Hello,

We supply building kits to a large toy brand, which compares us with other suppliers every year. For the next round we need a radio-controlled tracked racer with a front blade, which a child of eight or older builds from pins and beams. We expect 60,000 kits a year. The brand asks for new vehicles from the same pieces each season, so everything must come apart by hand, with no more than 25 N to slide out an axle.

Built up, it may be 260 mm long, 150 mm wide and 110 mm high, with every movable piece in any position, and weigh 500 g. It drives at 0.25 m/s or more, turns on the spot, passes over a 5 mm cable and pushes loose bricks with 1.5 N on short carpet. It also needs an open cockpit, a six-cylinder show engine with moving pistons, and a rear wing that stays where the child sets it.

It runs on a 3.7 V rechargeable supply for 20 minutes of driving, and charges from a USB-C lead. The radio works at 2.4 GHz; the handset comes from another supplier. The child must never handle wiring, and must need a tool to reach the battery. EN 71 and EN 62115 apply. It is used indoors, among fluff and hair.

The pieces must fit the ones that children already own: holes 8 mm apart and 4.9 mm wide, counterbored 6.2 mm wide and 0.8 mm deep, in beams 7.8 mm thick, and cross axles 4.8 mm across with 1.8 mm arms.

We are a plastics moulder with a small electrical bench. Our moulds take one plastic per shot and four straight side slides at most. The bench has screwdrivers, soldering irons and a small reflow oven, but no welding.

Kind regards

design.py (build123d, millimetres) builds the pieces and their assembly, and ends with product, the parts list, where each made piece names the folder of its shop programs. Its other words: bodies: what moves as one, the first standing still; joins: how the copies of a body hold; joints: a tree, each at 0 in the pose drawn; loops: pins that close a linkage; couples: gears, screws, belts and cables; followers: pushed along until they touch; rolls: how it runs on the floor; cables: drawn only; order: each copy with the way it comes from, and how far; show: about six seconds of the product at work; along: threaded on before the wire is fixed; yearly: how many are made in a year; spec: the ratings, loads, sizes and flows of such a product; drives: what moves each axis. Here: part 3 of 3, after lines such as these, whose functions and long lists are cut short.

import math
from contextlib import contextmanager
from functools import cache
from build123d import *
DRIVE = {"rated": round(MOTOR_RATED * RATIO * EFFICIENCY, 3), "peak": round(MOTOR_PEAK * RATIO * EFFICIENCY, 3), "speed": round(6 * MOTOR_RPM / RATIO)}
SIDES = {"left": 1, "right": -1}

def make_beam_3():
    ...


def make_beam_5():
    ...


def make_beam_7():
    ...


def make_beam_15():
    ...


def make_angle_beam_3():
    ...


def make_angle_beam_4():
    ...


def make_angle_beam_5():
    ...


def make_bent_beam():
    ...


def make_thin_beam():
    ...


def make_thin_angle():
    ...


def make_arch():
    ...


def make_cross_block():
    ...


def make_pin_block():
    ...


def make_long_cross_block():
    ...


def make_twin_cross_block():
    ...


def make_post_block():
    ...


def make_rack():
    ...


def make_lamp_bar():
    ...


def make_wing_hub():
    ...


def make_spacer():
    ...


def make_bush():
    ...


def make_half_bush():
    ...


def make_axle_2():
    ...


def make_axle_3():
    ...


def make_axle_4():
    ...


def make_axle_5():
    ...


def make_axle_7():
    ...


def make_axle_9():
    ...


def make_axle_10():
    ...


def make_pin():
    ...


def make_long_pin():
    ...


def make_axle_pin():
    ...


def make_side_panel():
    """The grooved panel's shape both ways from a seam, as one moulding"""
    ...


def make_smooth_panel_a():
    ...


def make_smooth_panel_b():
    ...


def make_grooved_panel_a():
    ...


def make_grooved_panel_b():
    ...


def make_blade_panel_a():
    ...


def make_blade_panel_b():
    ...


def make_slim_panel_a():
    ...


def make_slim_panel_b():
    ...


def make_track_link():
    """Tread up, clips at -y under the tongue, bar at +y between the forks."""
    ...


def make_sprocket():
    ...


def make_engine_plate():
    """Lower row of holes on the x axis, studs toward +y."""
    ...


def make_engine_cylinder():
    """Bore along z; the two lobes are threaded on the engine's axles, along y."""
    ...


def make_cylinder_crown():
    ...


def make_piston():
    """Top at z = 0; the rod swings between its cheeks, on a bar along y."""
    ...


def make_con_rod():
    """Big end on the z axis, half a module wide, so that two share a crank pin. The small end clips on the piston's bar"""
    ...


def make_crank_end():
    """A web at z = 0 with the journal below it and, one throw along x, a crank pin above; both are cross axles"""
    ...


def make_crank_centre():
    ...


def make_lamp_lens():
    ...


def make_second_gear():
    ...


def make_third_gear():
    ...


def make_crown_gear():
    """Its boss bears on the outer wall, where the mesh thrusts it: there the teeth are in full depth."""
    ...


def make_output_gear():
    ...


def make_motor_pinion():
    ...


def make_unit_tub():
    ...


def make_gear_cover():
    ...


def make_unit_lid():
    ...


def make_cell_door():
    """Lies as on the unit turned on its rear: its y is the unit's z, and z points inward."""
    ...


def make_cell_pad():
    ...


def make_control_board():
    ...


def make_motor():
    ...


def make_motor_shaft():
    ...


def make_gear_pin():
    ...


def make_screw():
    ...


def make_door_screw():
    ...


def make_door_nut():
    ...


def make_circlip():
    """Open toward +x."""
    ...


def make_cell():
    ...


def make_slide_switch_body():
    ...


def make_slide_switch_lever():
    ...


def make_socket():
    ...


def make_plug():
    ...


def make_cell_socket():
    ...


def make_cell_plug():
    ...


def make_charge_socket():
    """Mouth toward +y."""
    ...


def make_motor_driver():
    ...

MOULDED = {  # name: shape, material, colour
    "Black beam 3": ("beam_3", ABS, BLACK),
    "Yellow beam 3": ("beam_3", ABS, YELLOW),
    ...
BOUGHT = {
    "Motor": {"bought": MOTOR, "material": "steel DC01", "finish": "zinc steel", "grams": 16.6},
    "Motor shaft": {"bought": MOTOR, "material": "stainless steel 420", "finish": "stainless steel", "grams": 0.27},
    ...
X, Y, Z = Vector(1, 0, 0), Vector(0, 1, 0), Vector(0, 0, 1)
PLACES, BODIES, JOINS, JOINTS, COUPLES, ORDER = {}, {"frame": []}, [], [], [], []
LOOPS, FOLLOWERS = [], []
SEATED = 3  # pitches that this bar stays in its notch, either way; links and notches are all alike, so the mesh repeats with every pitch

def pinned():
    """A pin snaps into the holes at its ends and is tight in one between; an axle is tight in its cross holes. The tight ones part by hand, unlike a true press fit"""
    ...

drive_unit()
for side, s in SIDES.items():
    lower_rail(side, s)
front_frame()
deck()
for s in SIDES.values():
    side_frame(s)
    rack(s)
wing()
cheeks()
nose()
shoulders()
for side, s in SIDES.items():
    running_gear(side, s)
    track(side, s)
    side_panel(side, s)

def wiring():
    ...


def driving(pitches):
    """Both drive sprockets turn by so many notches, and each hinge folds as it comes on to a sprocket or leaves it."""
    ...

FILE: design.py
product = {
    "name": "Radio-controlled tracked racer, pin-and-beam kit",
    "yearly": 60000,
    "pieces": {
        **{name: {"folder": shape, "material": material, "finish": f"{colour} plastic" if colour else "clear"} for name, (shape, material, colour) in MOULDED.items()},
        "Control board": {"folder": "control_board", "material": "FR4", "finish": "green plastic"},
        "Cell pad": {"folder": "cell_pad", "material": "foam", "finish": "black rubber"},
        **BOUGHT,
    },
    "bodies": BODIES,
    "joins": [*JOINS, *pinned()],
    "joints": JOINTS,
    "loops": LOOPS,
    "couples": COUPLES,
    "followers": FOLLOWERS,
    "rolls": {"along": tuple(-Y), "wheels": []},
    "drives": [{"joint": f"{side} sprocket", "by": [f"Motor-{k}", f"Motor shaft-{k}"], **DRIVE} for k, side in enumerate(SIDES, 1)],
    # Motor rail, 3.7 V, 2.3 A at most: the 400 mAh 10 C cell, by a pair of 24 AWG wires and a keyed 3 A plug, through a 2 A resettable fuse and a power transistor.
    # Logic rail, 3 V: a 250 mA regulator on the motor rail, for the radio controller and the status lamp.
    # Left and right motor, 0.5 A rated: each on one interlocked bridge of a DRV8411, which holds it to 1.1 A at start, stall and reversal, by a 2 A plug and a pair of 26 AWG wires.
    # Charging, 5 V: from the USB-C socket in the door, through a resistor that damps the cable at plug-in, by an MCP73832 at 0.26 A to 4.2 V, with the switch on or off; the cell stays in.
    # Sensors: the cell's voltage, the charger's state and both motors' current, read on the board and signalled by the status lamp. No brake, encoder or fan.
    # Stop: the slide switch cuts both rails. On a lost radio link the controller's program cuts both motors after 0.3 s
    "cables": list(wiring()),
    "order": ORDER,
    "show": [
        *[driving(k) for k in (*range(-1, -SEATED, -1), *range(-SEATED, SEATED), *range(SEATED, -1, -1))],
        {"move": {"crank": 720}, "seconds": 1.5, "steady": True},
        {"move": {"wing": 30}, "seconds": 0.7},
        {"move": {"wing": 0}, "seconds": 0.7},
    ],
    "spec": {
        "volts": 3.7,
        "run_hours": 0.33,
        "size": [222, 135, 93],
        "grams": 380,
    },
}


def copies(name, shape):
    return [place * shape for place in PLACES[name]]


if __name__ == "__main__":
    assembly = Compound(children=[
        *copies("Black beam 3", make_beam_3()),  # Black beam 3
        *copies("Yellow beam 3", make_beam_3()),  # Yellow beam 3
        *copies("Grey beam 3", make_beam_3()),  # Grey beam 3
        *copies("Black beam 5", make_beam_5()),  # Black beam 5
        *copies("Yellow beam 5", make_beam_5()),  # Yellow beam 5
        *copies("Black beam 7", make_beam_7()),  # Black beam 7
        *copies("Yellow beam 7", make_beam_7()),  # Yellow beam 7
        *copies("Beam 15", make_beam_15()),  # Beam 15
        *copies("Angle beam 3", make_angle_beam_3()),  # Angle beam 3
        *copies("Angle beam 4", make_angle_beam_4()),  # Angle beam 4
        *copies("Angle beam 5", make_angle_beam_5()),  # Angle beam 5
        *copies("Bent beam", make_bent_beam()),  # Bent beam
        *copies("Thin beam", make_thin_beam()),  # Thin beam
        *copies("Blue thin angle", make_thin_angle()),  # Blue thin angle
        *copies("Black thin angle", make_thin_angle()),  # Black thin angle
        *copies("Arch", make_arch()),  # Arch
        *copies("Cross block", make_cross_block()),  # Cross block
        *copies("Pin block", make_pin_block()),  # Pin block
        *copies("Long cross block", make_long_cross_block()),  # Long cross block
        *copies("Twin cross block", make_twin_cross_block()),  # Twin cross block
        *copies("Black post block", make_post_block()),  # Black post block
        *copies("Yellow post block", make_post_block()),  # Yellow post block
        *copies("Rack", make_rack()),  # Rack
        *copies("Lamp bar", make_lamp_bar()),  # Lamp bar
        *copies("Wing hub", make_wing_hub()),  # Wing hub
        *copies("Bush", make_bush()),  # Bush
        *copies("Half bush", make_half_bush()),  # Half bush
        *copies("Spacer", make_spacer()),  # Spacer
        *copies("Red axle 2", make_axle_2()),  # Red axle 2
        *copies("Black axle 2", make_axle_2()),  # Black axle 2
        *copies("Axle 3", make_axle_3()),  # Axle 3
        *copies("Black axle 4", make_axle_4()),  # Black axle 4
        *copies("Grey axle 4", make_axle_4()),  # Grey axle 4
        *copies("Axle 5", make_axle_5()),  # Axle 5
        *copies("Axle 7", make_axle_7()),  # Axle 7
        *copies("Axle 9", make_axle_9()),  # Axle 9
        *copies("Axle 10", make_axle_10()),  # Axle 10
        *copies("Pin", make_pin()),  # Pin
        *copies("Blue long pin", make_long_pin()),  # Blue long pin
        *copies("Black long pin", make_long_pin()),  # Black long pin
        *copies("Axle pin", make_axle_pin()),  # Axle pin
        *copies("Smooth panel A", make_smooth_panel_a()),  # Smooth panel A
        *copies("Grooved panel A", make_grooved_panel_a()),  # Grooved panel A
        *copies("Blade panel A", make_blade_panel_a()),  # Blade panel A
        *copies("Slim panel A", make_slim_panel_a()),  # Slim panel A
        *copies("Smooth panel B", make_smooth_panel_b()),  # Smooth panel B
        *copies("Grooved panel B", make_grooved_panel_b()),  # Grooved panel B
        *copies("Blade panel B", make_blade_panel_b()),  # Blade panel B
        *copies("Slim panel B", make_slim_panel_b()),  # Slim panel B
        *copies("Side panel", make_side_panel()),  # Side panel
        *copies("Track link", make_track_link()),  # Track link
        *copies("Sprocket", make_sprocket()),  # Sprocket
        *copies("Engine plate", make_engine_plate()),  # Engine plate
        *copies("Engine cylinder", make_engine_cylinder()),  # Engine cylinder
        *copies("Cylinder crown", make_cylinder_crown()),  # Cylinder crown
        *copies("Piston", make_piston()),  # Piston
        *copies("Con rod", make_con_rod()),  # Con rod
        *copies("Crank end", make_crank_end()),  # Crank end
        *copies("Crank centre", make_crank_centre()),  # Crank centre
        *copies("Lamp lens", make_lamp_lens()),  # Lamp lens
        *copies("Unit tub", make_unit_tub()),  # Unit tub
        *copies("Gear cover", make_gear_cover()),  # Gear cover
        *copies("Unit lid", make_unit_lid()),  # Unit lid
        *copies("Cell door", make_cell_door()),  # Cell door
        *copies("Cell pad", make_cell_pad()),  # Cell pad
        *copies("Motor pinion", make_motor_pinion()),  # Motor pinion
        *copies("Crown gear", make_crown_gear()),  # Crown gear
        *copies("Second gear", make_second_gear()),  # Second gear
        *copies("Third gear", make_third_gear()),  # Third gear
        *copies("Output gear", make_output_gear()),  # Output gear
        *copies("Control board", make_control_board()),  # Control board
        *copies("Motor", make_motor()),  # Motor
        *copies("Motor shaft", make_motor_shaft()),  # Motor shaft
        *copies("Gear pin", make_gear_pin()),  # Gear pin
        *copies("Screw", make_screw()),  # Screw
        *copies("Door screw", make_door_screw()),  # Door screw
        *copies("Door nut", make_door_nut()),  # Door nut
        *copies("Circlip", make_circlip()),  # Circlip
        *copies("Cell", make_cell()),  # Cell
        *copies("Switch", make_slide_switch_body()),  # Switch
        *copies("Switch lever", make_slide_switch_lever()),  # Switch lever
        *copies("Socket", make_socket()),  # Socket
        *copies("Plug", make_plug()),  # Plug
        *copies("Cell socket", make_cell_socket()),  # Cell socket
        *copies("Cell plug", make_cell_plug()),  # Cell plug
        *copies("Motor driver", make_motor_driver()),  # Motor driver
        *copies("Charge socket", make_charge_socket()),  # Charge socket
    ])
